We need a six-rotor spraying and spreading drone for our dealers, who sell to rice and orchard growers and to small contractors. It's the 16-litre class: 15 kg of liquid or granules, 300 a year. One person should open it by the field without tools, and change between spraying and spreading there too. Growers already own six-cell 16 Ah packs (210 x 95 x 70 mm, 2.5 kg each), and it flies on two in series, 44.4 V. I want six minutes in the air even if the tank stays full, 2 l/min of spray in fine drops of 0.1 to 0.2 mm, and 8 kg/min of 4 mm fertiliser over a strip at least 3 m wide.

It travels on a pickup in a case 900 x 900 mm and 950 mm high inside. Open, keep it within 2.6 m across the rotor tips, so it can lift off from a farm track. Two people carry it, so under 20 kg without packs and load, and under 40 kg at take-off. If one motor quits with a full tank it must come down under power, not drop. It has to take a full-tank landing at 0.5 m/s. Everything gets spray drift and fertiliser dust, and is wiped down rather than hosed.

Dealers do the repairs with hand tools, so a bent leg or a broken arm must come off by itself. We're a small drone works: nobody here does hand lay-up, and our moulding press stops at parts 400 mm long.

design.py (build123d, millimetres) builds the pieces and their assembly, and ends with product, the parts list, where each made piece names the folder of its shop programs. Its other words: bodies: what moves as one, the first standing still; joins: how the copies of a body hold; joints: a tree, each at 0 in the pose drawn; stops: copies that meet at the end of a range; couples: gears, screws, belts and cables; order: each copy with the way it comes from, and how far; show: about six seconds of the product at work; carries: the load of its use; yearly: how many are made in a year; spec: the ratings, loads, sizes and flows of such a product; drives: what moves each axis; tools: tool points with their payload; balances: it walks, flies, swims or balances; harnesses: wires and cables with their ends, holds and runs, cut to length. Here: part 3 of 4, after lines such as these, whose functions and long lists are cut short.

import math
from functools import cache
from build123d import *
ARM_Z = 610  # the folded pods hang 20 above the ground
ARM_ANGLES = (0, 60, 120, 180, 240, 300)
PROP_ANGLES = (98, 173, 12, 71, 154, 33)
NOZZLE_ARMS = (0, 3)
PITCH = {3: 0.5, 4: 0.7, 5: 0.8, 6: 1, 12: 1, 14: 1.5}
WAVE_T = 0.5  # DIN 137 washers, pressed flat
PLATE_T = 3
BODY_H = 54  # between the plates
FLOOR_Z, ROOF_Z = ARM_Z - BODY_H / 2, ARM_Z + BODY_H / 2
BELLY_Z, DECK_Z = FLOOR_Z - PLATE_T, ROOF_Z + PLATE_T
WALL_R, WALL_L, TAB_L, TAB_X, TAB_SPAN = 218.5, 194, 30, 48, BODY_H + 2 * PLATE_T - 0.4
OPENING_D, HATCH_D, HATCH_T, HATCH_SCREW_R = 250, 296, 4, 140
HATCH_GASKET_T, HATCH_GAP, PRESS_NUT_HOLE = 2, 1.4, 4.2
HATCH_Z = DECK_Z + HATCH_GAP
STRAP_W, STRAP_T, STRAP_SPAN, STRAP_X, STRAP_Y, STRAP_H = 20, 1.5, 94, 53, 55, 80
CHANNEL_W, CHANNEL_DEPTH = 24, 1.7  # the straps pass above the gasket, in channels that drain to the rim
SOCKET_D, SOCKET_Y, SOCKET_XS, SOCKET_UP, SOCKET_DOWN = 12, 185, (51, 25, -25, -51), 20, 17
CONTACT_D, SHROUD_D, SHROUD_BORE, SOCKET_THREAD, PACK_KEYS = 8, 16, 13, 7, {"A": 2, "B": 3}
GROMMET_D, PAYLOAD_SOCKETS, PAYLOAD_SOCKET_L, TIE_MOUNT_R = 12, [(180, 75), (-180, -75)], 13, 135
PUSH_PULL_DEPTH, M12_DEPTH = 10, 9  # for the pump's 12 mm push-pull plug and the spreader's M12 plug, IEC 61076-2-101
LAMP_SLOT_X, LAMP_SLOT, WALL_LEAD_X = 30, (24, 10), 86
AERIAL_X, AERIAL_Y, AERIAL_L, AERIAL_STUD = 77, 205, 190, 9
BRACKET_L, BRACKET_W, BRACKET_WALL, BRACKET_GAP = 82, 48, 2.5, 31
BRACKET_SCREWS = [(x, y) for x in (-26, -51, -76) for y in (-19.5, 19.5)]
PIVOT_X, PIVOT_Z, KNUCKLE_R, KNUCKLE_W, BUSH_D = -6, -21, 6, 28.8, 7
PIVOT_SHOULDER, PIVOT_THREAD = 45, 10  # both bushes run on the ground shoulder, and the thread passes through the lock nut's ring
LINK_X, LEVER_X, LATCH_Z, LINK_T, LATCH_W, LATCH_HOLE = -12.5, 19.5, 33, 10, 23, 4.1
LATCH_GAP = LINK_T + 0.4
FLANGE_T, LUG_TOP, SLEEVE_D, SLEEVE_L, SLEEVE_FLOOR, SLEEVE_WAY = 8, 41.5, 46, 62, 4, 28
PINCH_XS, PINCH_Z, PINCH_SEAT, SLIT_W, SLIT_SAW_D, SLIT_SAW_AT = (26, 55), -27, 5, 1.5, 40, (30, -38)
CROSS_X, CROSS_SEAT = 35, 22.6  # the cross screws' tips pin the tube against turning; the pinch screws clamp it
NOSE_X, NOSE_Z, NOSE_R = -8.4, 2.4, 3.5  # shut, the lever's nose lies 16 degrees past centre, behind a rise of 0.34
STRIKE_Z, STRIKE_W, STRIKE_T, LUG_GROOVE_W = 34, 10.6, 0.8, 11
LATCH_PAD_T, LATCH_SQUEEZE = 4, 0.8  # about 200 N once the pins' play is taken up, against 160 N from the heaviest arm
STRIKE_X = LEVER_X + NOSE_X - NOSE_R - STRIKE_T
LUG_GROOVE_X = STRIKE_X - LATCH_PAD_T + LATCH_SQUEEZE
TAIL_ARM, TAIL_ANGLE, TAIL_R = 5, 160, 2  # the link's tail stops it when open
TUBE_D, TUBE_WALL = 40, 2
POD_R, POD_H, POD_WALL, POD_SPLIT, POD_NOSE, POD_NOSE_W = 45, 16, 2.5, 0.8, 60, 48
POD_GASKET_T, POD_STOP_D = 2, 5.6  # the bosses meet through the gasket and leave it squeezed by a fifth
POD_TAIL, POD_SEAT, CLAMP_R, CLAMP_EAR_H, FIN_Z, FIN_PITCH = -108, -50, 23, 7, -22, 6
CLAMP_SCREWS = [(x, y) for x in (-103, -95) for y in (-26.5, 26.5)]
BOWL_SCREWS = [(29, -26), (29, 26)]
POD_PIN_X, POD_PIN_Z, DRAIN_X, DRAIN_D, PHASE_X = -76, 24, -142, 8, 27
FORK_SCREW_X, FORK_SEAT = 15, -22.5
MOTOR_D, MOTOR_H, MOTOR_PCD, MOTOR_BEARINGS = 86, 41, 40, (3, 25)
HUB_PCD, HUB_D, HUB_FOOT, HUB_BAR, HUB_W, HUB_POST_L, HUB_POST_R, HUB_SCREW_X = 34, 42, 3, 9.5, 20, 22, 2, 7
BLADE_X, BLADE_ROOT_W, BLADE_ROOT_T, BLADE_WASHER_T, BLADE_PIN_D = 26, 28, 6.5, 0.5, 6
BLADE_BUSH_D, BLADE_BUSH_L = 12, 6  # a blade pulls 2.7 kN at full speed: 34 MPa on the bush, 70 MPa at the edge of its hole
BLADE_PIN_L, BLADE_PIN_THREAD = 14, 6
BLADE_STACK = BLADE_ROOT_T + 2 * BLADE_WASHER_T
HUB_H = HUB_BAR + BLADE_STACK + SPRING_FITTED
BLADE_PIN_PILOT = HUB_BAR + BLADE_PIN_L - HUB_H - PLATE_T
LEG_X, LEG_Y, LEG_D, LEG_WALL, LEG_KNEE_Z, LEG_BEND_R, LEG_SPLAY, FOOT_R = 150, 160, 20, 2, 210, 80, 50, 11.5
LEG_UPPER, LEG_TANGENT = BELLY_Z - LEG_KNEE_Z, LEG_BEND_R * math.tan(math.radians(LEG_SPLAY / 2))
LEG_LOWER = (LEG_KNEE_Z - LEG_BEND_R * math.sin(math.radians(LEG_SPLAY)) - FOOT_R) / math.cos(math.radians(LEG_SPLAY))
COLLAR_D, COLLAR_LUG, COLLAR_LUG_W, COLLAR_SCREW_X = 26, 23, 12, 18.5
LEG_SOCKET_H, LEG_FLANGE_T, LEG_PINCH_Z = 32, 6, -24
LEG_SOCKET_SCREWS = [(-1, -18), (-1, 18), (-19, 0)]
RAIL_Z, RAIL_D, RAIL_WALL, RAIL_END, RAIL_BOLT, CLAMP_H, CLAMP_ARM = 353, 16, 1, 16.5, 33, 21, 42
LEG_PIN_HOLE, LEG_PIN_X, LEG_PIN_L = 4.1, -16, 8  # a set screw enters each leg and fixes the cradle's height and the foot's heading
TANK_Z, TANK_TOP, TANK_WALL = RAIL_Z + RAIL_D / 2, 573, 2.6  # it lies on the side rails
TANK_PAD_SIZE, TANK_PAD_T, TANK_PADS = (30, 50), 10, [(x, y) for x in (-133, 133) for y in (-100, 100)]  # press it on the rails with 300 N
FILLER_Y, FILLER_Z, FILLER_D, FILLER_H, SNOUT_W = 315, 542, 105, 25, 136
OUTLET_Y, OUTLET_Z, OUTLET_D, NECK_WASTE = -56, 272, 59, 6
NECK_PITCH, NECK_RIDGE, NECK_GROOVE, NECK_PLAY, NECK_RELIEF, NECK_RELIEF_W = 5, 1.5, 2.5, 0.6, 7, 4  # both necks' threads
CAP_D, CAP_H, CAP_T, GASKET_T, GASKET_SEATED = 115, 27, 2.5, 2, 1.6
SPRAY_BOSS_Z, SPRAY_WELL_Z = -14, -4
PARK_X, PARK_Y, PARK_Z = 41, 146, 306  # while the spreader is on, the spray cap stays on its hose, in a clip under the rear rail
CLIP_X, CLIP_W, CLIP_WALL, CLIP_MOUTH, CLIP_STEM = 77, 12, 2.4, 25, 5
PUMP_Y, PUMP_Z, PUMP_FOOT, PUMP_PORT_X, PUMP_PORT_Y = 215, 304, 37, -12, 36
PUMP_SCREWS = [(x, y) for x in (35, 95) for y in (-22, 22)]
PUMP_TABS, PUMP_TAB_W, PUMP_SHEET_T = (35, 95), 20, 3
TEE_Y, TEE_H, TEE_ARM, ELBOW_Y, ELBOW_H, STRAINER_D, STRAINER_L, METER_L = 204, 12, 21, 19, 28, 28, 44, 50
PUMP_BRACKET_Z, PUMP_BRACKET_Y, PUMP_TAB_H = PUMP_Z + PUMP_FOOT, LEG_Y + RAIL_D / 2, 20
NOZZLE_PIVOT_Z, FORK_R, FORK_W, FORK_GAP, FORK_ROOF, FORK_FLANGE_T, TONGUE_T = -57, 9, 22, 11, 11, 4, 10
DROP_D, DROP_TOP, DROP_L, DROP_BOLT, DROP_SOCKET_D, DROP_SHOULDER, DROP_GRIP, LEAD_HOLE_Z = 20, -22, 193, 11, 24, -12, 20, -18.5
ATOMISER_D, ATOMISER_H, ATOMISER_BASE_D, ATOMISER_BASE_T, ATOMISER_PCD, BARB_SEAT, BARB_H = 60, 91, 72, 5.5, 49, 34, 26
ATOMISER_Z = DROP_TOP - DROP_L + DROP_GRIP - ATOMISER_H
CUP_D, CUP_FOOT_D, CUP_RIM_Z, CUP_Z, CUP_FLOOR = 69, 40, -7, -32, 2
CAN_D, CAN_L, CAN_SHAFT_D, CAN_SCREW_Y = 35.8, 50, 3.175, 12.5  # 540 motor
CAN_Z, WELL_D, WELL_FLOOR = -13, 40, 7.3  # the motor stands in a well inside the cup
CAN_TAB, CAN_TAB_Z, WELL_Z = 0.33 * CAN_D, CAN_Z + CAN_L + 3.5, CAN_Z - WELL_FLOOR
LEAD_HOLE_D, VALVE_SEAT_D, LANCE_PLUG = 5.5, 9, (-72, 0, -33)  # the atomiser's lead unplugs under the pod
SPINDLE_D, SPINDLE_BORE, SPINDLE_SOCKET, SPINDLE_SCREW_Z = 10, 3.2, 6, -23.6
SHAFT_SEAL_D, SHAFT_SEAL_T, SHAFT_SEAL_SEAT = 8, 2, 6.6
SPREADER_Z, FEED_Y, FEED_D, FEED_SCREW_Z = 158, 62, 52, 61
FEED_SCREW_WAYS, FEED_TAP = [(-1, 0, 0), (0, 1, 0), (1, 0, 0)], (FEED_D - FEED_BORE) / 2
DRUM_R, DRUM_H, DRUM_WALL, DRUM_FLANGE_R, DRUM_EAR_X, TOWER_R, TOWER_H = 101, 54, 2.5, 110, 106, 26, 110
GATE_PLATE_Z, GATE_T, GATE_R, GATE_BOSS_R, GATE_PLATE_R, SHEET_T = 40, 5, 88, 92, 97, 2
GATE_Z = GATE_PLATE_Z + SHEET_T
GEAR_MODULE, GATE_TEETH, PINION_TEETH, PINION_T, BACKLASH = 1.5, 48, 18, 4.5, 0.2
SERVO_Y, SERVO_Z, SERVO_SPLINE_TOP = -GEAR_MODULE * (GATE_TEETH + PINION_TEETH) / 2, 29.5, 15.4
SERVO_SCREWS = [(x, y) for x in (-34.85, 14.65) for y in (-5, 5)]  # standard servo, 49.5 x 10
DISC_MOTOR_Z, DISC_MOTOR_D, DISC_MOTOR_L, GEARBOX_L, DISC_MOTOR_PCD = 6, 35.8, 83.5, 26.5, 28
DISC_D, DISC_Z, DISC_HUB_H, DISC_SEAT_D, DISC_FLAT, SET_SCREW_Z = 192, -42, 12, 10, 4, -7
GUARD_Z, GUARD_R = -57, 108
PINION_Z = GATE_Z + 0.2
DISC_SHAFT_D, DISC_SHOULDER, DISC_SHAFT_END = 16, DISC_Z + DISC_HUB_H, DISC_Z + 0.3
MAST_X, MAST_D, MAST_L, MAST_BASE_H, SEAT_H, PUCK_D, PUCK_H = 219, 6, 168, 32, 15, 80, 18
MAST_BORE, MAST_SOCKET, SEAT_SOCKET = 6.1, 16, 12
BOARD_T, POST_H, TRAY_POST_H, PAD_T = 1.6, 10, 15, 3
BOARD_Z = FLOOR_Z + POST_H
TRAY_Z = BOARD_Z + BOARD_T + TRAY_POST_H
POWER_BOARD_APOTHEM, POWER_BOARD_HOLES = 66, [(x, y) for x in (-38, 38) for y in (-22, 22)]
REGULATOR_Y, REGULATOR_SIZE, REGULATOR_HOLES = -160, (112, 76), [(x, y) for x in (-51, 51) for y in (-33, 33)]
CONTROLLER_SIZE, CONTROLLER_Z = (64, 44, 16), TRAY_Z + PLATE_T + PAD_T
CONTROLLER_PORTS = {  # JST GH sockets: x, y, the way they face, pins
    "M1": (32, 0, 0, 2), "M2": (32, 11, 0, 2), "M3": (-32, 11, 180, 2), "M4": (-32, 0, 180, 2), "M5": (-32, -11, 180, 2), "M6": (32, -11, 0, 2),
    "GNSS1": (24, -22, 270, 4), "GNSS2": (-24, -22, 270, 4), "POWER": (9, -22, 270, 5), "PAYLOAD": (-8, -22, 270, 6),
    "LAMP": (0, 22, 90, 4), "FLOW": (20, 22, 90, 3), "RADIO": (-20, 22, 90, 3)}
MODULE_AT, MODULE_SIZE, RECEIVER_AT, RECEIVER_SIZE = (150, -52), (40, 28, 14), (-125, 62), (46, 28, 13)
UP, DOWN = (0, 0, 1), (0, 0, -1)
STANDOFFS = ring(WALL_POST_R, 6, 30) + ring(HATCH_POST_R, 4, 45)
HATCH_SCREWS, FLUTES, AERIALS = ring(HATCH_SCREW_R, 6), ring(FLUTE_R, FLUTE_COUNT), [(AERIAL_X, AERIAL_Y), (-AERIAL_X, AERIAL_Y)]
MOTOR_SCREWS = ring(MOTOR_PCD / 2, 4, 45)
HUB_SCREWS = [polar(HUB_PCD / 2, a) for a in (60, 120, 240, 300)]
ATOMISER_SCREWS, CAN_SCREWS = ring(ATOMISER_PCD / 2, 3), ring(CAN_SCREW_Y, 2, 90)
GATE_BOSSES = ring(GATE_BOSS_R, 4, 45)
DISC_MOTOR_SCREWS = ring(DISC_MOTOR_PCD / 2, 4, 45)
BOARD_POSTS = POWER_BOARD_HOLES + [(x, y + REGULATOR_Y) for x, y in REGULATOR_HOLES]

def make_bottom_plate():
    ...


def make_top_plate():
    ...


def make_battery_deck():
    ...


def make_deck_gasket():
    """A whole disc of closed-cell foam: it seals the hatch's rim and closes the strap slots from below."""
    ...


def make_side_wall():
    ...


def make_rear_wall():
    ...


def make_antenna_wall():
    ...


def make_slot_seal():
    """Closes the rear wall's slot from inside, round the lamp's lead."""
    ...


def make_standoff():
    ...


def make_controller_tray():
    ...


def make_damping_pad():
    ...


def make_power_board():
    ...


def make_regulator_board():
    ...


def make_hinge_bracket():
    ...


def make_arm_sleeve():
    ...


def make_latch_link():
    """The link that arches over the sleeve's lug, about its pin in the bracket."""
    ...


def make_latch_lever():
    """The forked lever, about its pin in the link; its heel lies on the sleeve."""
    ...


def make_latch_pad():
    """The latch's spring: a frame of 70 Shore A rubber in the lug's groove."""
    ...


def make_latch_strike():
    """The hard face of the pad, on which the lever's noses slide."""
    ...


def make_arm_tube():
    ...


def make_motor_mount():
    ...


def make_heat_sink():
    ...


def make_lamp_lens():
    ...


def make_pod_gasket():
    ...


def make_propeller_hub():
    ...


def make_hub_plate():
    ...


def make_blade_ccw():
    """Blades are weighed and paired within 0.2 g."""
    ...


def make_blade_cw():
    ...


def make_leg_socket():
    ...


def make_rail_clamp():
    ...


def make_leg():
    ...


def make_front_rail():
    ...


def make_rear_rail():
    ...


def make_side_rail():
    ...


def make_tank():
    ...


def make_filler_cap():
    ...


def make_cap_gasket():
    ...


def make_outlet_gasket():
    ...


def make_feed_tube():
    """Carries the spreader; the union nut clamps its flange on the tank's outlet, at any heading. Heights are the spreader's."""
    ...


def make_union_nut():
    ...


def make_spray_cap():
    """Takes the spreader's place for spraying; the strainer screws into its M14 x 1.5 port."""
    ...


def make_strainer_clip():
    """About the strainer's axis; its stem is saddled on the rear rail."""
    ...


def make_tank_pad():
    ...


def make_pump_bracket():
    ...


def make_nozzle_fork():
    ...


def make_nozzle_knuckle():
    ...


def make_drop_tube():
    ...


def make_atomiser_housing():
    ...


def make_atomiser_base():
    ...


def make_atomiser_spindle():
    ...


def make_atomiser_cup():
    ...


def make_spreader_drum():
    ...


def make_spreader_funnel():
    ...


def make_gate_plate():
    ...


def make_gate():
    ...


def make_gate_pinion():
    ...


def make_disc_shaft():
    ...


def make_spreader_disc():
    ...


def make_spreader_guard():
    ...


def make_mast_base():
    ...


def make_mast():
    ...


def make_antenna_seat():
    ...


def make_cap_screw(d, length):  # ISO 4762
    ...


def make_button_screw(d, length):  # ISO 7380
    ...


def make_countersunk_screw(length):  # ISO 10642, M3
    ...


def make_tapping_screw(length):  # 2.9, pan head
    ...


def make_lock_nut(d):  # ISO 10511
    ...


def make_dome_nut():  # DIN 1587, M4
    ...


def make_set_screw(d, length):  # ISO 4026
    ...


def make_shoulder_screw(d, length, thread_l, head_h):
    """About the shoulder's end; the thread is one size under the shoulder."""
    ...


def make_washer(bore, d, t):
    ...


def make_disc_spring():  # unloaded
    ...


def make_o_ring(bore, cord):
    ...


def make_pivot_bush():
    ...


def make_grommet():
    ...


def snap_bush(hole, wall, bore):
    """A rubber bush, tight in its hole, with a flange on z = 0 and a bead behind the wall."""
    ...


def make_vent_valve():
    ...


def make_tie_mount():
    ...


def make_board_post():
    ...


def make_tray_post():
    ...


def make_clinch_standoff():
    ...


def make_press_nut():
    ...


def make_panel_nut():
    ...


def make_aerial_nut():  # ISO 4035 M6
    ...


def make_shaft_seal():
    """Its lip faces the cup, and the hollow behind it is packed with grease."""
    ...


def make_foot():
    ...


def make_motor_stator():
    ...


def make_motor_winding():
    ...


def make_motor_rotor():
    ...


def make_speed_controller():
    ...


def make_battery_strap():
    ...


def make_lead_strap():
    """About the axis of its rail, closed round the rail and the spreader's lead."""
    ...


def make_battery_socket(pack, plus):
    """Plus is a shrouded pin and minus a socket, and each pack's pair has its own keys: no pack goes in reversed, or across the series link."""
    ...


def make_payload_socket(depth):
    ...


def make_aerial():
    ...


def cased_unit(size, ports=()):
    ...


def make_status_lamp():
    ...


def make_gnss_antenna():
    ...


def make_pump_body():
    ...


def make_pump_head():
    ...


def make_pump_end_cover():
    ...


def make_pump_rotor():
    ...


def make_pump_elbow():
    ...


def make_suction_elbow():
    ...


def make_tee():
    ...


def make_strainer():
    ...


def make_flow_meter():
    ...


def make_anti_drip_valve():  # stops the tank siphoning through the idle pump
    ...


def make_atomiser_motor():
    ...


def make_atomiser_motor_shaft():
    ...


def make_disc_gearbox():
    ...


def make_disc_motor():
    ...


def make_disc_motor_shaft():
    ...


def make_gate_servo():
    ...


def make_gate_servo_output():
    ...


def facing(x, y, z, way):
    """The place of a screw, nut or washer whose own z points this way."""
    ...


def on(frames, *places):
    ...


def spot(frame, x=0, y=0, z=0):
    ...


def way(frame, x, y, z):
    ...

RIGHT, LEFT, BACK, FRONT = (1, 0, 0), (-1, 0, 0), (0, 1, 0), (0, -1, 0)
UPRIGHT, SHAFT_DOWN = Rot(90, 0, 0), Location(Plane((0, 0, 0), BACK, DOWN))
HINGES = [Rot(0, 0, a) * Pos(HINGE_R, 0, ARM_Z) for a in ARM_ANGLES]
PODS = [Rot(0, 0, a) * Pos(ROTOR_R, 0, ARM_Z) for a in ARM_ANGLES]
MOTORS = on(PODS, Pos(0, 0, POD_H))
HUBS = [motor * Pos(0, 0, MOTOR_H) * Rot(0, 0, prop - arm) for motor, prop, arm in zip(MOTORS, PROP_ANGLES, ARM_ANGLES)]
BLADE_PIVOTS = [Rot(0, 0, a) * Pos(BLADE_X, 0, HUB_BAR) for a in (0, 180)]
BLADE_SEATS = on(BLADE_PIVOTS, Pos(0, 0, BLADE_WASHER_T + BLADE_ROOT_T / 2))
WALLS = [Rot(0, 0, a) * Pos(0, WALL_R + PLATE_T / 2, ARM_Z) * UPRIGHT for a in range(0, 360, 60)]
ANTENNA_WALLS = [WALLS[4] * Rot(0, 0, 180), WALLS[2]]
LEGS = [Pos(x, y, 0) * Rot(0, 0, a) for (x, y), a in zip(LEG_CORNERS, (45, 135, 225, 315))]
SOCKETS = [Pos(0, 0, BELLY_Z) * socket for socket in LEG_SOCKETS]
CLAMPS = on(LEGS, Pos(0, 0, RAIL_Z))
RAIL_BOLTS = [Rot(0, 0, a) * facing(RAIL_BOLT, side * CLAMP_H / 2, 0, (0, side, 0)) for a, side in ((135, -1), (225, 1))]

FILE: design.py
FOOT = Pos(0, 0, LEG_KNEE_Z - LEG_TANGENT) * Rot(0, -LEG_SPLAY, 0) * Pos(0, 0, -LEG_TANGENT - LEG_LOWER)
NOZZLES = [PODS[k] * Pos(0, 0, NOZZLE_PIVOT_Z) for k in NOZZLE_ARMS]
ATOMISERS = on(NOZZLES, Pos(0, 0, ATOMISER_Z))
DROP_BOLTS = [facing(DROP_SOCKET_D / 2, 0, DROP_TOP - DROP_BOLT, RIGHT), facing(0, DROP_SOCKET_D / 2, DROP_TOP - DROP_L + DROP_BOLT, BACK)]
MASTS = [Pos(x, 0, DECK_Z) for x in (MAST_X, -MAST_X)]
MAST_Z = MAST_BASE_H - MAST_SOCKET
SEAT_Z = MAST_Z + MAST_L - SEAT_SOCKET
PUMP, TEE = Pos(0, PUMP_Y, PUMP_Z), Pos(PUMP_PORT_X, TEE_Y, PUMP_BRACKET_Z + PUMP_SHEET_T + TEE_H)
SPRAY_CAP, UNION = Pos(PARK_X, PARK_Y, PARK_Z) * Rot(0, -90, 0), Pos(0, OUTLET_Y, OUTLET_Z - GASKET_SEATED)
STRAINER = Pos(PARK_X - SPRAY_BOSS_Z, PARK_Y, PARK_Z) * Location(Plane.YZ)
SUCTION_ELBOW = STRAINER * Pos(0, 0, STRAINER_L)
METER = PUMP * Pos(PUMP_PORT_X, -PUMP_PORT_Y, 0) * UPRIGHT
SPREADER = Pos(0, OUTLET_Y - FEED_Y, SPREADER_Z)
SERVO = SPREADER * Pos(0, SERVO_Y, SERVO_Z)
FILLER = Pos(0, FILLER_Y, FILLER_Z + FILLER_H)
LEAD_STRAPS = [Pos(-42, -LEG_Y, RAIL_Z) * Location(Plane.YZ), Pos(-LEG_X, -100, RAIL_Z) * Location(Plane((0, 0, 0), DOWN, BACK))]
SQUEEZE = (GASKET_T - GASKET_SEATED) / 2


def copies(piece, places):
    return [place * piece for place in places]


if __name__ == "__main__":
    assembly = Compound(children=[
        Pos(0, 0, BELLY_Z) * make_bottom_plate(),  # Bottom plate-1
        Pos(0, 0, ROOF_Z) * make_top_plate(),  # Top plate-1
        Pos(0, 0, HATCH_Z) * make_battery_deck(),  # Battery deck-1
        Pos(0, 0, HATCH_Z - HATCH_GASKET_T) * make_deck_gasket(),  # Deck gasket-1
        WALLS[0] * make_rear_wall(),  # Rear wall-1
        WALLS[0] * Pos(LAMP_SLOT_X, 0, PLATE_T) * make_slot_seal(),  # Slot seal-1
        *copies(make_side_wall(), WALLS[1::2]),  # Side wall
        *copies(make_antenna_wall(), ANTENNA_WALLS),  # Antenna wall
        *copies(make_standoff(), [Pos(x, y, FLOOR_Z) for x, y in STANDOFFS]),  # Standoff
        *copies(make_cap_screw(3, 10), [facing(x, y, BELLY_Z, DOWN) for x, y in STANDOFFS] + on(HINGES, *[facing(x, y, BELLY_Z - ARM_Z, DOWN) for x, y in BRACKET_SCREWS])),  # Belly screw
        *copies(make_countersunk_screw(10), [Pos(x, y, DECK_Z - 0.04) for x, y in STANDOFFS] + on(HINGES, *[Pos(x, y, DECK_Z - 0.04 - ARM_Z) for x, y in BRACKET_SCREWS])),  # Top screw
        *copies(make_countersunk_screw(12), [Pos(x, y, HATCH_Z + HATCH_T - 0.04) for x, y in HATCH_SCREWS]),  # Deck screw
        *copies(make_press_nut(), [facing(x, y, ROOF_Z, DOWN) for x, y in HATCH_SCREWS]),  # Press nut
        *copies(make_battery_strap(), on([Rot(0, 0, 0), Rot(0, 0, 180)], *[Pos(STRAP_X, y, HATCH_Z + CHANNEL_DEPTH) for y in (-STRAP_Y, STRAP_Y)])),  # Battery strap
        Pos(SOCKET_XS[0], SOCKET_Y, DECK_Z) * make_battery_socket("A", True),  # Plus socket A-1
        Pos(SOCKET_XS[1], SOCKET_Y, DECK_Z) * make_battery_socket("A", False),  # Minus socket A-1
        Pos(SOCKET_XS[2], SOCKET_Y, DECK_Z) * make_battery_socket("B", True),  # Plus socket B-1
        Pos(SOCKET_XS[3], SOCKET_Y, DECK_Z) * make_battery_socket("B", False),  # Minus socket B-1
        facing(*PAYLOAD_SOCKETS[0], BELLY_Z, DOWN) * make_payload_socket(PUSH_PULL_DEPTH),  # Pump socket-1
        facing(*PAYLOAD_SOCKETS[1], BELLY_Z, DOWN) * make_payload_socket(M12_DEPTH),  # Spreader socket-1
        *copies(make_panel_nut(), [facing(x, SOCKET_Y, ROOF_Z, DOWN) for x in SOCKET_XS] + [Pos(x, y, FLOOR_Z) for x, y in PAYLOAD_SOCKETS]),  # Panel nut
        *copies(make_aerial(), [facing(x, y, BELLY_Z, DOWN) for x, y in AERIALS]),  # Radio aerial
        *copies(make_aerial_nut(), [Pos(x, y, FLOOR_Z) for x, y in AERIALS]),  # Aerial nut
        Pos(0, WALL_R + PLATE_T / 2, ARM_Z) * Rot(-90, 0, 0) * make_status_lamp(),  # Status lamp-1
        *copies(make_tie_mount(), [Rot(0, 0, a) * Pos(TIE_MOUNT_R, 0, FLOOR_Z) for a in ARM_ANGLES]),  # Tie mount
        *copies(make_board_post(), [Pos(x, y, FLOOR_Z) for x, y in BOARD_POSTS]),  # Board post
        *copies(make_cap_screw(3, 8), [facing(x, y, BELLY_Z, DOWN) for x, y in BOARD_POSTS]),  # Post screw
        Pos(0, 0, BOARD_Z) * make_power_board(),  # Power board-1
        Pos(0, REGULATOR_Y, BOARD_Z) * make_regulator_board(),  # Regulator board-1
        *copies(make_cap_screw(3, 6), [Pos(x, y, BOARD_Z + BOARD_T) for x, y in BOARD_POSTS[4:]]),  # Board screw
        *copies(make_tray_post(), [Pos(x, y, BOARD_Z + BOARD_T) for x, y in POWER_BOARD_HOLES]),  # Tray post
        Pos(0, 0, TRAY_Z) * make_controller_tray(),  # Controller tray-1
        *copies(make_cap_screw(3, 8), [Pos(x, y, TRAY_Z + PLATE_T) for x, y in POWER_BOARD_HOLES]),  # Tray screw
        Pos(0, 0, TRAY_Z + PLATE_T) * make_damping_pad(),  # Damping pad-1
        Pos(0, 0, CONTROLLER_Z) * cased_unit(CONTROLLER_SIZE, CONTROLLER_PORTS.values()),  # Flight controller-1
        Pos(*MODULE_AT, FLOOR_Z) * cased_unit(MODULE_SIZE),  # Power module-1
        Pos(*RECEIVER_AT, FLOOR_Z) * cased_unit(RECEIVER_SIZE, [(RECEIVER_SIZE[0] / 2, 0, 0, 3)]),  # Receiver-1
        *copies(make_mast_base(), MASTS),  # Mast base
        *copies(make_cap_screw(4, 10), on(MASTS, facing(0, 0, -PLATE_T, DOWN))),  # Mast screw
        *copies(make_mast(), on(MASTS, Pos(0, 0, MAST_Z))),  # Mast
        *copies(make_antenna_seat(), on(MASTS, Pos(0, 0, SEAT_Z))),  # Antenna seat
        *copies(make_gnss_antenna(), on(MASTS, Pos(0, 0, SEAT_Z + SEAT_H))),  # GNSS antenna

        *copies(make_hinge_bracket(), HINGES),  # Hinge bracket
        *copies(make_arm_sleeve(), HINGES),  # Arm sleeve
        *copies(make_pivot_bush(), on(HINGES, *[facing(PIVOT_X, side * KNUCKLE_W / 2, PIVOT_Z, (0, side, 0)) for side in (-1, 1)])),  # Pivot bush
        *copies(make_shoulder_screw(5, PIVOT_SHOULDER, PIVOT_THREAD, 4), on(HINGES, facing(PIVOT_X, PIVOT_SHOULDER - BRACKET_W / 2, PIVOT_Z, FRONT))),  # Pivot bolt
        *copies(make_lock_nut(4), on(HINGES, facing(PIVOT_X, BRACKET_W / 2, PIVOT_Z, BACK))),  # Pivot nut
        *copies(make_latch_link(), on(HINGES, Pos(LINK_X, 0, LATCH_Z) * UPRIGHT)),  # Latch link
        *copies(make_latch_lever(), on(HINGES, Pos(LEVER_X, 0, LATCH_Z) * UPRIGHT)),  # Latch lever
        *copies(make_latch_pad(), on(HINGES, Pos(LUG_GROOVE_X - LATCH_SQUEEZE, 0, STRIKE_Z) * Location(Plane.YZ))),  # Latch pad
        *copies(make_latch_strike(), on(HINGES, Pos(STRIKE_X, 0, STRIKE_Z) * Location(Plane.YZ))),  # Latch strike
        *copies(snap_bush(SLEEVE_WAY, SLEEVE_FLOOR, SLEEVE_WAY - 3), on(HINGES, facing(SLEEVE_FLOOR, 0, 0, RIGHT))),  # Sleeve bush
        *copies(make_cap_screw(4, 30), on(HINGES, *[facing(x, -LATCH_W / 2, LATCH_Z, FRONT) for x in (LINK_X, LEVER_X)])),  # Latch bolt
        *copies(make_lock_nut(4), on(HINGES, *[facing(x, LATCH_W / 2, LATCH_Z, BACK) for x in (LINK_X, LEVER_X)])),  # Latch nut
        *copies(make_arm_tube(), on(HINGES, Pos(SLEEVE_FLOOR, 0, 0))),  # Arm tube
        *copies(snap_bush(DRAIN_D, TUBE_WALL + 0.5, DRAIN_D - 2.4), [PODS[k] * facing(DRAIN_X, 0, -TUBE_D / 2, DOWN) for k in NOZZLE_ARMS]),  # Tube bush
        *copies(make_cap_screw(3, 12), on(HINGES, *[facing(x, -PINCH_SEAT, PINCH_Z, FRONT) for x in PINCH_XS])),  # Sleeve screw

        *copies(make_button_screw(4, 6), on(HINGES, *[facing(CROSS_X, side * CROSS_SEAT, 0, (0, side, 0)) for side in (-1, 1)])),  # Cross screw

        *copies(make_motor_mount(), PODS),  # Motor mount
        *copies(make_heat_sink(), PODS),  # Heat sink
        *copies(make_pod_gasket(), on(PODS, Pos(0, 0, -POD_GASKET_T / 2))),  # Pod gasket
        *copies(make_lamp_lens(), on(PODS, Location(Plane.YZ.offset(POD_NOSE - POD_WALL - 0.7)))),  # Lamp lens
        *copies(make_speed_controller(), PODS),  # Speed controller
        *copies(make_cap_screw(3, 14), on(PODS, *[Pos(x, y, CLAMP_EAR_H) for x, y in CLAMP_SCREWS])),  # Pod clamp screw
        *copies(make_cap_screw(3, 25), on(PODS, *[facing(x, y, -POD_H, DOWN) for x, y in BOWL_SCREWS])),  # Pod screw
        *copies(make_button_screw(4, 6), on(PODS, Pos(POD_PIN_X, 0, POD_PIN_Z))),  # Pod cross screw
        *copies(make_motor_stator(), MOTORS),  # Motor stator
        *copies(make_motor_winding(), MOTORS),  # Motor winding
        *copies(make_washer(12, 24, 6), on(MOTORS, *[Pos(0, 0, z) for z in MOTOR_BEARINGS])),  # Motor bearing
        *copies(make_motor_rotor(), on(HUBS, Pos(0, 0, -MOTOR_H))),  # Motor rotor
        *copies(make_washer(11, 15.5, 1), on(MOTORS, Pos(0, 0, 1.9))),  # Motor circlip
        *copies(make_cap_screw(4, 10), on(MOTORS, *[facing(x, y, -POD_WALL, DOWN) for x, y in MOTOR_SCREWS])),  # Motor screw
        *copies(make_propeller_hub(), HUBS),  # Propeller hub
        *copies(make_cap_screw(3, 8), on(HUBS, *[Pos(x, y, HUB_FOOT) for x, y in HUB_SCREWS])),  # Hub screw
        *copies(make_blade_ccw(), on(HUBS[0::2], *BLADE_SEATS)),  # Propeller blade CCW
        *copies(make_blade_cw(), on(HUBS[1::2], *BLADE_SEATS)),  # Propeller blade CW
        *copies(make_washer(BLADE_PIN_D + 0.05, BLADE_BUSH_D + 0.08, BLADE_BUSH_L), on(on(HUBS, *BLADE_SEATS), Pos(0, 0, -BLADE_BUSH_L / 2))),  # Blade bush
        *copies(make_washer(6.2, 18, BLADE_WASHER_T), on(on(HUBS, *BLADE_PIVOTS), Pos(0, 0, 0), Pos(0, 0, BLADE_WASHER_T + BLADE_ROOT_T))),  # Friction washer
        *copies(make_disc_spring(), on(on(HUBS, *BLADE_PIVOTS), Pos(0, 0, BLADE_STACK))),  # Disc spring
        *copies(make_hub_plate(), on(HUBS, Pos(0, 0, HUB_H))),  # Hub plate
        *copies(make_button_screw(3, 10), on(HUBS, *[Pos(x, 0, HUB_H + PLATE_T) for x in (-HUB_SCREW_X, HUB_SCREW_X)])),  # Hub plate screw
        *copies(make_shoulder_screw(BLADE_PIN_D, BLADE_PIN_L, BLADE_PIN_THREAD, 2.5), on(on(HUBS, *BLADE_PIVOTS), Pos(0, 0, -BLADE_PIN_PILOT))),  # Shoulder screw

        *copies(make_leg_socket(), SOCKETS),  # Leg socket
        *copies(make_cap_screw(4, 8), on(SOCKETS, *[Pos(x, y, PLATE_T) for x, y in LEG_SOCKET_SCREWS])),  # Leg socket screw
        *copies(make_leg(), on(LEGS, Pos(0, 0, BELLY_Z))),  # Leg
        *copies(make_foot(), on(LEGS, FOOT)),  # Foot
        *copies(make_rail_clamp(), CLAMPS),  # Rail clamp
        *copies(make_set_screw(4, LEG_PIN_L), on(CLAMPS, facing(LEG_PIN_X, 0, 0, LEFT))),  # Leg set screw
        *copies(make_cap_screw(4, 12), on(CLAMPS + on(SOCKETS, Pos(0, 0, LEG_PINCH_Z)), facing(COLLAR_SCREW_X, -COLLAR_LUG_W / 2, 0, FRONT))),  # Pinch screw
        Pos(0, -LEG_Y, RAIL_Z) * make_front_rail(),  # Front rail-1
        Pos(0, LEG_Y, RAIL_Z) * make_rear_rail(),  # Rear rail-1
        *copies(make_side_rail(), [Pos(x, 0, RAIL_Z) * Rot(0, 0, 90) for x in (LEG_X, -LEG_X)]),  # Side rail
        *copies(make_lead_strap(), LEAD_STRAPS),  # Lead strap
        *copies(make_cap_screw(3, 30), on(CLAMPS, *RAIL_BOLTS)),  # Rail bolt
        *copies(make_lock_nut(3), on(on(CLAMPS, *RAIL_BOLTS), facing(0, 0, -CLAMP_H, DOWN))),  # Rail nut

        Pos(0, 0, 0) * make_tank(),  # Tank-1
        FILLER * Pos(0, 0, GASKET_SEATED) * make_filler_cap(),  # Filler cap-1
        FILLER * Pos(0, 0, GASKET_SEATED + CAP_T) * make_vent_valve(),  # Vent valve-1
        FILLER * Pos(0, 0, -SQUEEZE) * make_cap_gasket(),  # Cap gasket-1
        *copies(make_outlet_gasket(), [UNION * Pos(0, 0, -SQUEEZE), SPRAY_CAP]),  # Outlet gasket
        *copies(make_tank_pad(), [Pos(x, y, (TANK_TOP + BELLY_Z - TANK_PAD_T) / 2) for x, y in TANK_PADS]),  # Tank pad
        Pos(0, PUMP_BRACKET_Y, PUMP_BRACKET_Z) * make_pump_bracket(),  # Pump bracket-1
        *copies(make_cap_screw(4, 25), [facing(x, PUMP_BRACKET_Y + PUMP_SHEET_T, RAIL_Z, BACK) for x in PUMP_TABS]),  # Bracket bolt
        *copies(make_lock_nut(4), [facing(x, LEG_Y - RAIL_D / 2, RAIL_Z, FRONT) for x in PUMP_TABS]),  # Bracket nut
        PUMP * make_pump_body(),  # Pump motor-1
        PUMP * make_pump_head(),  # Pump head-1
        PUMP * make_pump_end_cover(),  # Pump end cover-1
        PUMP * make_pump_rotor(),  # Pump eccentric-1
        *copies(make_cap_screw(4, 10), [PUMP * Pos(x, y, PUMP_FOOT + PUMP_SHEET_T) for x, y in PUMP_SCREWS] + [TEE * facing(0, 0, -TEE_H - PUMP_SHEET_T, DOWN)]),  # Pump screw
        PUMP * Pos(PUMP_PORT_X, PUMP_PORT_Y, 0) * make_pump_elbow(),  # Pump elbow-1
        TEE * make_tee(),  # Tee-1
        SPRAY_CAP * make_spray_cap(),  # Spray cap-1
        STRAINER * make_strainer(),  # Strainer-1
        SUCTION_ELBOW * make_suction_elbow(),  # Suction elbow-1
        Pos(CLIP_X, PARK_Y, PARK_Z) * Location(Plane.YZ) * make_strainer_clip(),  # Strainer clip-1
        facing(CLIP_X, LEG_Y - RAIL_D / 2 - CLIP_STEM, RAIL_Z, FRONT) * make_button_screw(3, 10),  # Clip screw-1
        METER * make_flow_meter(),  # Flow meter-1

        *copies(make_nozzle_fork(), NOZZLES),  # Nozzle fork
        *copies(make_cap_screw(4, 12), on(NOZZLES, *[facing(x, 0, FORK_SEAT - NOZZLE_PIVOT_Z - FORK_FLANGE_T, DOWN) for x in (-FORK_SCREW_X, FORK_SCREW_X)])),  # Fork screw
        *copies(make_nozzle_knuckle(), NOZZLES),  # Nozzle knuckle
        *copies(snap_bush(LEAD_HOLE_D, 4.7, 3), on(NOZZLES, facing(0, -DROP_SOCKET_D / 2, LEAD_HOLE_Z, FRONT))),  # Lead bush
        *copies(make_washer(5.3, 10, WAVE_T), on(NOZZLES, *[facing(0, side * TONGUE_T / 2, 0, (0, side, 0)) for side in (-1, 1)])),  # Wave washer
        *copies(make_cap_screw(5, 30), on(NOZZLES, facing(0, FORK_W / 2, 0, BACK))),  # Nozzle bolt
        *copies(make_lock_nut(5), on(NOZZLES, facing(0, -FORK_W / 2, 0, FRONT))),  # Nozzle nut
        *copies(make_drop_tube(), on(NOZZLES, Pos(0, 0, DROP_TOP))),  # Drop tube
        *copies(make_cap_screw(3, 30), on(NOZZLES, *DROP_BOLTS)),  # Drop tube bolt
        *copies(make_lock_nut(3), on(on(NOZZLES, *DROP_BOLTS), facing(0, 0, -DROP_SOCKET_D, DOWN))),  # Drop tube nut
        *copies(make_atomiser_housing(), ATOMISERS),  # Atomiser housing
        *copies(make_anti_drip_valve(), on(ATOMISERS, Pos(-ATOMISER_PCD / 2, 0, BARB_SEAT))),  # Anti-drip valve
        *copies(make_atomiser_base(), ATOMISERS),  # Atomiser base
        *copies(make_o_ring(5, 1.5), on(ATOMISERS, Pos(-ATOMISER_PCD / 2, 0, -0.6))),  # Passage seal
        *copies(make_shaft_seal(), on(ATOMISERS, Pos(0, 0, CAN_Z - SHAFT_SEAL_SEAT))),  # Shaft seal
        *copies(make_cap_screw(3, 12), on(ATOMISERS, *[facing(x, y, -ATOMISER_BASE_T, DOWN) for x, y in ATOMISER_SCREWS])),  # Atomiser screw
        *copies(make_atomiser_motor(), on(ATOMISERS, Pos(0, 0, CAN_Z) * SHAFT_DOWN)),  # Atomiser motor
        *copies(make_atomiser_motor_shaft(), on(ATOMISERS, Pos(0, 0, CAN_Z) * SHAFT_DOWN)),  # Atomiser motor shaft
        *copies(make_cap_screw(3, 10), on(ATOMISERS, *[facing(x, y, WELL_Z, DOWN) for x, y in CAN_SCREWS])),  # Can screw
        *copies(make_atomiser_spindle(), ATOMISERS),  # Atomiser spindle
        *copies(make_set_screw(3, 3), on(ATOMISERS, *[facing(side * (CAN_SHAFT_D / 2 + 3), 0, SPINDLE_SCREW_Z, (side, 0, 0)) for side in (-1, 1)])),  # Spindle screw
        *copies(make_atomiser_cup(), ATOMISERS),  # Atomiser cup
        *copies(make_dome_nut(), on(ATOMISERS, facing(0, 0, CUP_Z, DOWN))),  # Cup nut

        SPREADER * Pos(0, FEED_Y, 0) * make_feed_tube(),  # Feed tube-1
        UNION * make_union_nut(),  # Union nut-1
        SPREADER * make_spreader_drum(),  # Spreader drum-1
        *copies(make_cap_screw(3, 8), [SPREADER * facing(0, FEED_Y, FEED_SCREW_Z, out) * Pos(0, 0, FEED_D / 2 + 2.7) for out in FEED_SCREW_WAYS]),  # Feed screw
        SPREADER * Pos(0, 0, TOWER_H) * make_grommet(),  # Grommet-1
        SPREADER * make_spreader_funnel(),  # Spreader funnel-1
        SPREADER * Pos(0, 0, GATE_PLATE_Z) * make_gate_plate(),  # Gate plate-1
        *copies(make_tapping_screw(13), [SPREADER * facing(x, y, GATE_PLATE_Z - 2, DOWN) for x, y in GATE_BOSSES]),  # Funnel screw
        SPREADER * Pos(0, 0, GATE_Z) * make_gate(),  # Gate-1
        SPREADER * Pos(0, SERVO_Y, PINION_Z) * Rot(0, 0, 90) * make_gate_pinion(),  # Gate pinion-1
        SPREADER * Pos(0, SERVO_Y, PINION_Z + PINION_T) * make_cap_screw(3, 6),  # Pinion screw-1
        SERVO * make_gate_servo(),  # Gate servo-1
        SERVO * make_gate_servo_output(),  # Gate servo output-1
        *copies(make_clinch_standoff(), [SERVO * facing(x, y, GATE_Z - SERVO_Z, DOWN) for x, y in SERVO_SCREWS]),  # Clinch standoff
        *copies(make_cap_screw(4, 8), [SERVO * facing(x, y, 0, DOWN) for x, y in SERVO_SCREWS]),  # Servo screw
        SPREADER * Pos(0, 0, DISC_MOTOR_Z) * SHAFT_DOWN * make_disc_gearbox(),  # Disc gearbox-1
        SPREADER * Pos(0, 0, DISC_MOTOR_Z) * SHAFT_DOWN * make_disc_motor(),  # Disc motor-1
        SPREADER * Pos(0, 0, DISC_MOTOR_Z) * SHAFT_DOWN * make_disc_motor_shaft(),  # Disc motor shaft-1
        *copies(make_cap_screw(3, 8), [SPREADER * facing(x, y, DISC_MOTOR_Z - 3, DOWN) for x, y in DISC_MOTOR_SCREWS]),  # Disc motor screw
        SPREADER * make_disc_shaft(),  # Disc shaft-1
        SPREADER * facing(0, DISC_SHAFT_D / 2, SET_SCREW_Z, BACK) * make_set_screw(4, 5),  # Set screw-1
        SPREADER * Pos(0, 0, DISC_Z) * make_spreader_disc(),  # Spreader disc-1
        SPREADER * facing(0, 0, DISC_Z, DOWN) * make_washer(4.3, 12, 1),  # Disc washer-1
        SPREADER * facing(0, 0, DISC_Z - 1, DOWN) * make_cap_screw(4, 10),  # Disc screw-1
        SPREADER * Pos(0, 0, GUARD_Z) * make_spreader_guard(),  # Spreader guard-1
        *copies(make_tapping_screw(13), [SPREADER * Pos(x, 0, DRUM_WALL) for x in (-DRUM_EAR_X, DRUM_EAR_X)]),  # Guard screw
    ])


# ---------------------------------------------------------------- pieces

def made(name, material, finish, **more):
    return name, {"folder": name.lower().replace(" ", "_"), "material": material, "finish": finish, **more}


def bought(name, sold_as, material, finish, grams, *threads, **more):
    return name, {"bought": sold_as, "material": material, "finish": finish, "grams": grams, **({"threads": list(threads)} if threads else {}), **more}


def thread(d, start, along, length, male=False):
    return {"male": male, "d": d, "pitch": PITCH[d], "from": list(start), "to": [s + length * a for s, a in zip(start, along)]}


LAMINATE = "phenolic laminate"
ALUMINIUM, SHEET, ACETAL = "aluminium 6061-T6", "aluminium 5052-H32", "acetal (POM)"
CARBON, BLACK, GREY, YELLOW = "#26262b plastic", "#1b1b1f aluminium", "#a9a9ae aluminium", "#f5e20a plastic"
MOTOR = "brushless outrunner motor 8318, 120 KV, 44.4 V 2800 W peak, sensorless, sealed 6901 bearings"
PUMP_UNIT = "brushless motor with diaphragm pump head and built-in driver, 44.4 V 60 W, 5 l/min"
CAN_MOTOR, DISC_MOTOR = "small brushed DC motor 540, 24 V, 9000 rpm", "planetary gear motor 36 mm, 24 V, 1100 rpm, 0.2 N m"
GATE_SERVO = "hobby servo standard 60 g, digital, 270 deg, 2 N m"
FASTENERS = {
    "ISO4762 M3x6": ["Board screw"], "ISO4762 M3x8": ["Post screw", "Tray screw"], "ISO4762 M3x30": ["Rail bolt", "Drop tube bolt"],
    "ISO4762 M4x25": ["Bracket bolt"], "ISO4762 M4x30": ["Latch bolt"], "ISO4762 M5x30": ["Nozzle bolt"],
    "ISO10511 M3": ["Rail nut", "Drop tube nut"], "ISO10511 M4": ["Pivot nut", "Latch nut", "Bracket nut"], "ISO7040 M5": ["Nozzle nut"], "DIN1587 M4": ["Cup nut"],
    "ISO4035 M6": ["Aerial nut"], "DIN137 M5": ["Wave washer"], "TAPPING 2.9x13": ["Funnel screw", "Guard screw"], "STANDOFF M4x10": ["Clinch standoff"]}
LOCKED = {  # a dry patch locks these; a liquid lock would crack the spreader's ASA
    "ISO4762 M3x6": ["Pinion screw"], "ISO4762 M3x8": ["Hub screw", "Feed screw", "Disc motor screw"], "ISO4762 M3x10": ["Belly screw", "Can screw"],
    "ISO4762 M3x12": ["Sleeve screw", "Atomiser screw"], "ISO4762 M3x14": ["Pod clamp screw"], "ISO4762 M3x25": ["Pod screw"], "ISO4762 M4x8": ["Leg socket screw", "Servo screw"],
    "ISO4762 M4x10": ["Mast screw", "Motor screw", "Pump screw", "Disc screw"], "ISO4762 M4x12": ["Pinch screw", "Fork screw"], "ISO10642 M3x10": ["Top screw"], "ISO10642 M3x12": ["Deck screw"],
    "ISO7380 M3x10": ["Hub plate screw", "Clip screw"], "ISO7380 M4x6": ["Cross screw", "Pod cross screw"], "ISO4026 M3x3": ["Spindle screw"], "ISO4026 M4x5": ["Set screw"], "ISO4026 M4x8": ["Leg set screw"]}
FASTENERS |= {f"{size} with nylon locking patch": names for size, names in LOCKED.items()}

PIECES = dict([
    *[made(name, LAMINATE, CARBON) for name in ("Bottom plate", "Top plate", "Battery deck", "Rear wall", "Side wall", "Antenna wall", "Controller tray")],
    *[made(name, ALUMINIUM, GREY) for name in ("Arm sleeve", "Latch link", "Latch lever", "Disc shaft", "Gate pinion")],
    *[made(name, ALUMINIUM, BLACK) for name in ("Propeller hub", "Hub plate", "Leg socket", "Leg", "Rail clamp", "Front rail", "Rear rail", "Side rail", "Nozzle fork", "Nozzle knuckle", "Atomiser base")],
    *[made(name, "aluminium A380", "black paint") for name in ("Motor mount", "Heat sink")],
    *[made(name, "PA6-GF30", "#55586a plastic") for name in ("Propeller blade CCW", "Propeller blade CW")],
    *[made(name, "rubber EPDM", "black rubber") for name in ("Pod gasket", "Cap gasket", "Outlet gasket", "Latch pad")],
    *[made(name, "ASA", YELLOW) for name in ("Spreader drum", "Spreader funnel", "Spreader guard")],
    *[made(name, ACETAL, "white plastic") for name in ("Gate", "Feed tube", "Union nut", "Spray cap")],
    *[made(name, "FR4", "green plastic") for name in ("Power board", "Regulator board")],
    made("Standoff", ALUMINIUM, "#b01820 aluminium"),
    made("Atomiser cup", ALUMINIUM, "#9c1424 aluminium"),
    made("Atomiser spindle", "stainless steel 303", "stainless steel"),
    made("Atomiser housing", ACETAL, "black plastic"),
    made("Spreader disc", "ASA", "white plastic"),
    made("Lamp lens", "PC", "clear"),
    *[made(name, "foam", "black foam") for name in ("Damping pad", "Deck gasket", "Slot seal", "Tank pad")],
    made("Hinge bracket", ALUMINIUM, "#55555b aluminium"),
    made("Latch strike", "stainless spring steel 301", "stainless steel", flexible=True),
    made("Strainer clip", "ASA", "black plastic"),
    made("Pump bracket", SHEET, BLACK),
    made("Gate plate", SHEET, GREY),
    made("Mast base", ALUMINIUM, BLACK),
    made("Antenna seat", ALUMINIUM, BLACK),
    made("Tank", "HDPE", YELLOW),
    made("Filler cap", "PP", "white plastic"),

    *[(name, {"bought": size, "finish": "stainless steel"}) for size, names in FASTENERS.items() for name in names],
    ("Passage seal", {"bought": "ORING 5x1.5", "finish": "black rubber", "material": "rubber FKM"}),
    bought("Shaft seal", "rotary lip seal for a 1/8 inch shaft, 3.175 x 8 x 2, springless, greased", "rubber FKM", "black rubber", 0.15),
    bought("Blade bush", "plain sleeve bush 6 x 12 x 6", "bronze", "bronze", 4.4),
    bought("Press nut", "knurled broaching nut M3 for laminate", "stainless steel", "stainless steel", 0.3, thread(3, (0, 0, 1.5), DOWN, 3)),
    bought("Panel nut", "panel nut M12 x 1, 15 across flats, with thread lock", "PA6-GF30", "black plastic", 0.4, thread(12, (0, 0, 0), UP, 3)),
    bought("Shoulder screw", "low-head shoulder screw 6 x 14, M5, with nylon locking patch", "stainless steel", "stainless steel", 5.3, thread(5, (0, 0, 0), DOWN, BLADE_PIN_THREAD, True)),  # the blade's pivot: it seats on its shoulder
    bought("Pivot bolt", "shoulder screw 5 x 45, M4 x 10", "stainless steel", "stainless steel", 9.8, thread(4, (0, 0, 0), DOWN, PIVOT_THREAD, True)),
    bought("Friction washer", "PTFE washer 6.2 x 18 x 0.5", "PTFE", "white plastic", 0.25),
    bought("Disc spring", "disc spring DIN 2093 C, 12.5 x 6.2 x 0.35, 151 N", "stainless spring steel", "stainless steel", 0.25, flexible=True),
    bought("Disc washer", "large washer M4, ISO 7093", "stainless steel", "stainless steel", 0.8),
    bought("Pivot bush", "flanged plain bush 5 x 7 x 5, flange 11, plastic", "filled pa6 with solid lubricant", "dark grey plastic", 0.22),
    bought("Grommet", "rubber grommet for a 12 mm hole, 12 x 8, 3 mm panel", "rubber", "black rubber", 1.03, flexible=True),
    bought("Vent valve", "snap-in duckbill valve for a 5 mm hole; lets air in", "silicone rubber", "white rubber", 0.2),
    bought("Lead bush", "snap-in cable bush for a 5.5 mm hole, bore 3", "rubber EPDM", "black rubber", 0.2),
    bought("Tube bush", "snap-in cable bush for an 8 mm hole, bore 5.6", "rubber EPDM", "black rubber", 0.2),
    bought("Sleeve bush", "snap-in cable bush for a 28 mm hole, bore 25", "rubber EPDM", "black rubber", 1.1),
    bought("Foot", "rubber tube cap, round end, 20 mm", "rubber EPDM", "black rubber", 6),
    bought("Tie mount", "self-adhesive cable tie mount 19 x 19", "PA6", "black plastic", 0.8),
    bought("Board post", "nylon hexagon standoff M3 x 10, female-female", "PA6", "black plastic", 0.3, thread(3, (0, 0, 0), UP, POST_H)),
    bought("Tray post", "nylon hexagon standoff M3 x 15, male-female", "PA6", "black plastic", 0.5, thread(3, (0, 0, 0), DOWN, 6, True), thread(3, (0, 0, TRAY_POST_H), DOWN, 7)),
    bought("Arm tube", "roll-wrapped carbon fibre tube 40 x 36 x 449, drilled", "carbon fibre", "#303036 plastic", 165),
    bought("Drop tube", "roll-wrapped carbon fibre tube 20 x 18 x 193, drilled", "carbon fibre", "#303036 plastic", 18),
    bought("Mast", "pultruded carbon fibre rod 6 x 168", "carbon fibre", "#303036 plastic", 7.4),
    bought("Battery strap", "hook-and-loop strap 20 x 400 with buckle", "fabric", "black fabric", 9),
    bought("Lead strap", "hook-and-loop cable strap 8 x 100", "fabric", "black fabric", 1),
    *[bought(f"{pole} socket {pack}", f"single-pole 8 mm panel connector, {contact}, key {pack}, 200 A, 400 A for 30 s", "PA6 and brass", finish, 14, thread(12, (0, 0, 0), DOWN, SOCKET_THREAD, True))
      for pack in PACK_KEYS for pole, contact, finish in (("Plus", "red, anti-spark pin", "#e0202c plastic"), ("Minus", "black, socket", "black plastic"))],
    *[bought(f"{unit} socket", f"{kind}, with leads", "PA6 and brass", "black plastic", 8, thread(12, (0, 0, 0), DOWN, SOCKET_THREAD, True))
      for unit, kind in (("Pump", "push-pull panel socket for a 12 mm hole, 6-pole, IP67, 125 V 5 A"), ("Spreader", "M12 panel socket, 5-pole, IP67, 60 V"))],
    bought("Radio aerial", "2.4 GHz whip aerial, 5 dBi, M6 panel stud, with coax lead", "ASA", "black plastic", 14, thread(6, (0, 0, 0), DOWN, AERIAL_STUD, True)),
    bought("Flight controller", "agricultural flight controller with inertial sensor and barometer, 5 V 3 W", "aluminium", "dark grey paint", 85),
    bought("Power module", "flight controller power module, 44.4 V to 5 V 3 A, fused, with voltage sensing", "aluminium", "dark grey paint", 35),
    bought("Receiver", "2.4 GHz radio receiver with two aerial sockets, S.BUS, 5 V", "ABS", "black plastic", 16),
    bought("GNSS antenna", "GNSS antenna with compass, CAN, 5 V", "ASA", "white plastic", 50),
    bought("Status lamp", "status LED module, 5 V 0.5 W", "PC", "black plastic", 12),
    bought("Speed controller", "potted brushless speed controller with navigation LEDs, 44.4 V 80 A", "epoxy and FR4", "dark green plastic", 75),
    bought("Motor stator", MOTOR, "aluminium and electrical steel", "black paint", 260, *[thread(4, (x, y, 0), UP, 8.5) for x, y in MOTOR_SCREWS]),
    bought("Motor winding", MOTOR, "copper", "copper", 135),
    bought("Motor bearing", MOTOR, "steel", "steel", 10),
    bought("Motor circlip", MOTOR, "steel", "blackened steel", 1),
    bought("Motor rotor", MOTOR, "aluminium and steel", "black paint", 215, *[thread(3, (x, y, MOTOR_H), DOWN, 6.5) for x, y in HUB_SCREWS]),
    bought("Pump motor", PUMP_UNIT, "aluminium", "black paint", 170, *[thread(4, (x, y, PUMP_FOOT), DOWN, 9) for x, y in PUMP_SCREWS]),
    bought("Pump head", PUMP_UNIT, "PA6", "#e4e0d4 plastic", 110, *[thread(14, (PUMP_PORT_X, side * PUMP_PORT_Y, 0), (0, -side, 0), 10) for side in (-1, 1)]),
    bought("Pump end cover", PUMP_UNIT, "PA6", "black plastic", 20),
    bought("Pump eccentric", PUMP_UNIT, "steel", "steel", 80),
    bought("Pump elbow", "push-in elbow M14 x 1.5 for 8 mm hose, with thread sealant", "acetal", "#1d4fc4 plastic", 14, thread(14, (0, 0, 0), FRONT, 8, True)),
    bought("Suction elbow", "swivelling push-in elbow M14 x 1.5 for 12 mm hose, with thread sealant", "acetal", "black plastic", 15, thread(14, (0, 0, 0), DOWN, 8, True)),
    bought("Tee", "push-in tee for 8 mm hose, with mounting foot", "acetal", "#1d4fc4 plastic", 12, thread(4, (0, 0, -TEE_H), UP, 9)),
    bought("Strainer", "in-line strainer M14 x 1.5, 50 mesh, with thread sealant", "PP", "white plastic", 14, thread(14, (0, 0, 0), DOWN, 7, True), thread(14, (0, 0, STRAINER_L), DOWN, 10)),
    bought("Flow meter", "pulse flow meter 0.2 to 6 l/min, 5 V, with thread sealant", "acetal", "white plastic", 35, thread(14, (0, 0, 0), DOWN, 8, True)),
    bought("Anti-drip valve", "check valve M5 with barb for 8 x 5 hose, opens at 0.3 bar, with thread sealant", "PP", "black plastic", 1.5, thread(5, (0, 0, 0), DOWN, 7, True)),
    bought("Atomiser motor", CAN_MOTOR, "steel", "zinc steel", 158.4, *[thread(3, (x, 0, 0), DOWN, 3) for x in (-CAN_SCREW_Y, CAN_SCREW_Y)]),
    bought("Atomiser motor shaft", CAN_MOTOR, "steel", "steel", 0.98),
    bought("Disc gearbox", DISC_MOTOR, "steel and zinc", "steel", 122, *[thread(3, (x, y, 0), DOWN, 7) for x, y in DISC_MOTOR_SCREWS]),
    bought("Disc motor", DISC_MOTOR, "zinc steel", "zinc steel", 215),
    bought("Disc motor shaft", DISC_MOTOR, "steel C45", "steel", 11),
    bought("Gate servo", GATE_SERVO, "pa6, glass-filled", "black plastic", 59),
    bought("Gate servo output", GATE_SERVO, "brass", "brass", 0.85, thread(3, (0, 0, SERVO_SPLINE_TOP), DOWN, 5))])


# ---------------------------------------------------------------- bodies, joints and drives

def nth(k, *pieces):
    """The copies that belong to arm, nozzle or leg k. A piece is its name, or (name, how many each has)."""
    shares = [(piece, 1) if isinstance(piece, str) else piece for piece in pieces]
    return [f"{name}-{k * count + i + 1}" for name, count in shares for i in range(count)]


def every(name, count):
    return nth(0, (name, count))


def blades(k):
    return nth(k // 2, ("Propeller blade CW" if k % 2 else "Propeller blade CCW", 2))


def swing(x, y, reach):
    """The angle at which a point (x, y), turning about the origin, lies at this distance from a line through it."""
    return math.degrees(math.asin(reach / math.hypot(x, y)))


LEVER_OPEN = round(swing(NOSE_X, NOSE_Z, NOSE_Z) + swing(NOSE_X, NOSE_Z, LATCH_Z - NOSE_R - math.sqrt(SLEEVE_D ** 2 - LATCH_GAP ** 2) / 2))
LINK_OPEN = round(180 - TAIL_ANGLE + swing(TAIL_ARM, 0, LATCH_Z - BODY_H / 2 - TAIL_R))
POST_CORNER = (BLADE_X - HUB_POST_L / 2 + HUB_POST_R, HUB_W / 2 - HUB_POST_R)
BLADE_FOLD = round(180 - swing(*POST_CORNER, POST_CORNER[1]) - swing(*POST_CORNER, BLADE_ROOT_W / 2 + HUB_POST_R))
GATE_RATIO, GATE_OPEN = GATE_TEETH / PINION_TEETH, 90

BODIES, JOINTS, STOPS, DRIVES, JOINS = {"frame": ["Bottom plate-1"]}, [], [], [], []


def hinge(name, parent, body, members, frame, axis, **more):
    BODIES[body] = members
    JOINTS.append({"name": name, "type": "hinge", "on": parent, "moves": body, "at": spot(frame), "axis": way(frame, *axis), **more})


def stop(joint, at, between):
    STOPS.append({"joint": joint, "at": at, "between": between})


def stowed(k, turns=0):
    """An arm made ready to fold: its blades lie inward and lean away from the nearest leg, and its nozzle is up."""
    n, across = k + 1, ARM_ANGLES[k] + 90 + (0, -10, 10)[k % 3]
    nozzle = {f"nozzle {NOZZLE_ARMS.index(k) + 1} fold": 88} if k in NOZZLE_ARMS else {}
    return {f"rotor {n}": (across - PROP_ANGLES[k]) % (360 * (-1) ** k) + 360 * turns * (-1) ** k, f"blade {n}a fold": 80, f"blade {n}b fold": -80, **nozzle}


for k, frame in enumerate(HINGES):
    n, arm = k + 1, f"arm {k + 1}"
    hinge(f"latch {n} swing", "frame", f"latch link {n}", nth(k, "Latch link"), frame * Pos(LINK_X, 0, LATCH_Z), FRONT, range=[0, LINK_OPEN], after={f"latch {n} lever": LEVER_OPEN}, holds_by="hand")
    hinge(f"latch {n} lever", f"latch link {n}", f"latch lever {n}", nth(k, "Latch lever") + nth(2 * k + 1, "Latch bolt", "Latch nut"), frame * Pos(LEVER_X, 0, LATCH_Z), FRONT, range=[0, LEVER_OPEN],
          holds_by=nth(k, "Latch strike", "Latch lever"))
    hinge(f"{arm} fold", "frame", arm, nth(k, "Arm sleeve", ("Pivot bush", 2), "Latch pad", "Latch strike", "Sleeve bush", "Arm tube", ("Sleeve screw", 2), ("Cross screw", 2), "Motor mount", "Heat sink", "Pod gasket", "Lamp lens", "Speed controller",
                                           ("Pod clamp screw", 4), ("Pod screw", 2), "Pod cross screw", "Motor stator", "Motor winding", ("Motor bearing", 2), ("Motor screw", 4)),
          frame * Pos(PIVOT_X, 0, PIVOT_Z), BACK, range=[0, 90], holds_by=nth(k, "Latch lever", "Latch strike"), after={f"latch {n} lever": LEVER_OPEN, f"latch {n} swing": LINK_OPEN, **stowed(k)})  # folded, its pod hangs 20 above the ground
    hinge(f"rotor {n}", arm, f"propeller {n}", nth(k, "Motor rotor", "Motor circlip", "Propeller hub", ("Hub screw", 4), ("Friction washer", 4), ("Disc spring", 2), "Hub plate", ("Hub plate screw", 2), ("Shoulder screw", 2)), HUBS[k], UP)
    DRIVES.append({"joint": f"rotor {n}", "by": nth(k, "Motor stator", "Motor rotor"), "rated": 2.5, "peak": 5, "speed": 4700 * 6})  # 63 N at 3100 rpm in hover, 140 N at full speed
    for i, blade in enumerate(blades(k)):
        name, bush = f"blade {n}{'ab'[i]}", f"Blade bush-{2 * k + i + 1}"
        JOINS.append([bush, blade, "press"])
        hinge(f"{name} fold", f"propeller {n}", name, [blade, bush], HUBS[k] * BLADE_SEATS[i], UP, range=[-BLADE_FOLD, BLADE_FOLD], holds_by=[f"Friction washer-{4 * k + 2 * i + 2}", blade])  # pressed by the disc spring
        for side in (-1, 1):
            stop(f"{name} fold", side * BLADE_FOLD, [blade, f"Propeller hub-{n}"])
    for at in (0, 90):
        stop(f"{arm} fold", at, nth(k, "Arm sleeve", "Hinge bracket"))
    for at in (0, LEVER_OPEN):
        stop(f"latch {n} lever", at, nth(k, "Latch lever", "Arm sleeve"))
    stop(f"latch {n} swing", LINK_OPEN, nth(k, "Latch link", "Hinge bracket"))
    JOINS += [[*nth(k, "Arm sleeve", "Arm tube"), "clamp"], [*nth(k, "Motor mount", "Arm tube"), "clamp"], [*nth(k, "Heat sink", "Arm tube"), "clamp"],
              [*nth(k, "Speed controller", "Heat sink"), "glue"],  # bedded in heat-conducting potting compound
              [*nth(k, "Latch pad", "Arm sleeve"), "glue"], [*nth(k, "Latch strike", "Latch pad"), "glue"], [*nth(k, "Sleeve bush", "Arm sleeve"), "snap"],
              [*nth(k, "Lamp lens", "Heat sink"), "glue"], *[[bush, f"Arm sleeve-{n}", "press"] for bush in nth(k, ("Pivot bush", 2))]]

for i, k in enumerate(NOZZLE_ARMS):
    n, nozzle = i + 1, f"nozzle {i + 1}"
    BODIES[f"arm {k + 1}"] += nth(i, "Tube bush", "Nozzle fork", ("Fork screw", 2), ("Wave washer", 2), "Nozzle bolt", "Nozzle nut")
    hinge(f"{nozzle} fold", f"arm {k + 1}", nozzle, nth(i, "Nozzle knuckle", "Lead bush", "Drop tube", ("Drop tube bolt", 2), ("Drop tube nut", 2), "Atomiser housing", "Anti-drip valve", "Atomiser base", "Passage seal", "Shaft seal",
                                                        ("Atomiser screw", 3), "Atomiser motor", ("Can screw", 2)), NOZZLES[i], BACK, range=[0, 90],
          holds_by=[f"Wave washer-{2 * n}", f"Nozzle knuckle-{n}"])  # the lock nut draws the fork's cheeks in until the hinge slips at 3.2 N m, three times the folded lance's moment
    hinge(f"atomiser {n}", nozzle, f"atomiser cup {n}", nth(i, "Atomiser motor shaft", "Atomiser spindle", ("Spindle screw", 2), "Atomiser cup", "Cup nut"), ATOMISERS[i], UP)
    DRIVES.append({"joint": f"atomiser {n}", "by": nth(i, "Atomiser motor", "Atomiser motor shaft"), "rated": 0.028, "peak": 0.16, "speed": 9000 * 6})  # 1 l/min takes 0.02 N m at 8000 rpm, for drops of 0.15 mm
    stop(f"{nozzle} fold", 0, nth(i, "Nozzle knuckle", "Nozzle fork"))
    stop(f"{nozzle} fold", 90, [f"Atomiser base-{n}", f"Arm tube-{k + 1}"])
    JOINS += [[*nth(i, "Lead bush", "Nozzle knuckle"), "snap"], [f"Tube bush-{n}", f"Arm tube-{k + 1}", "snap"], [*nth(i, "Shaft seal", "Atomiser base"), "press"]]

hinge("spreader disc", "frame", "disc", nth(0, "Disc motor shaft", "Disc shaft", "Set screw", "Spreader disc", "Disc washer", "Disc screw"), SPREADER, UP)
hinge("spreader gate", "frame", "gate", ["Gate-1"], SPREADER * Pos(0, 0, GATE_Z), UP, range=[0, GATE_OPEN])
hinge("gate pinion", "frame", "pinion", nth(0, "Gate servo output", "Gate pinion", "Pinion screw"), SERVO * Pos(0, 0, SERVO_SPLINE_TOP), UP)

hinge("pump", "frame", "pump eccentric", ["Pump eccentric-1"], PUMP, RIGHT)
hinge("filler cap", "frame", "cap", ["Filler cap-1", "Cap gasket-1", "Vent valve-1"], FILLER, UP, type="screw", pitch=NECK_PITCH, range=[0, 1440], comes_out=True)
DRIVES += [{"joint": "spreader disc", "by": ["Disc gearbox-1", "Disc motor shaft-1"], "rated": 0.2, "peak": 0.5, "speed": 1100 * 6},
           {"joint": "spreader gate", "by": ["Gate servo-1", "Gate servo output-1"], "rated": 1.3, "peak": 4, "speed": 110},
           {"joint": "pump", "by": ["Pump motor-1", "Pump eccentric-1"], "rated": 0.15, "peak": 0.3, "speed": 3000 * 6}]
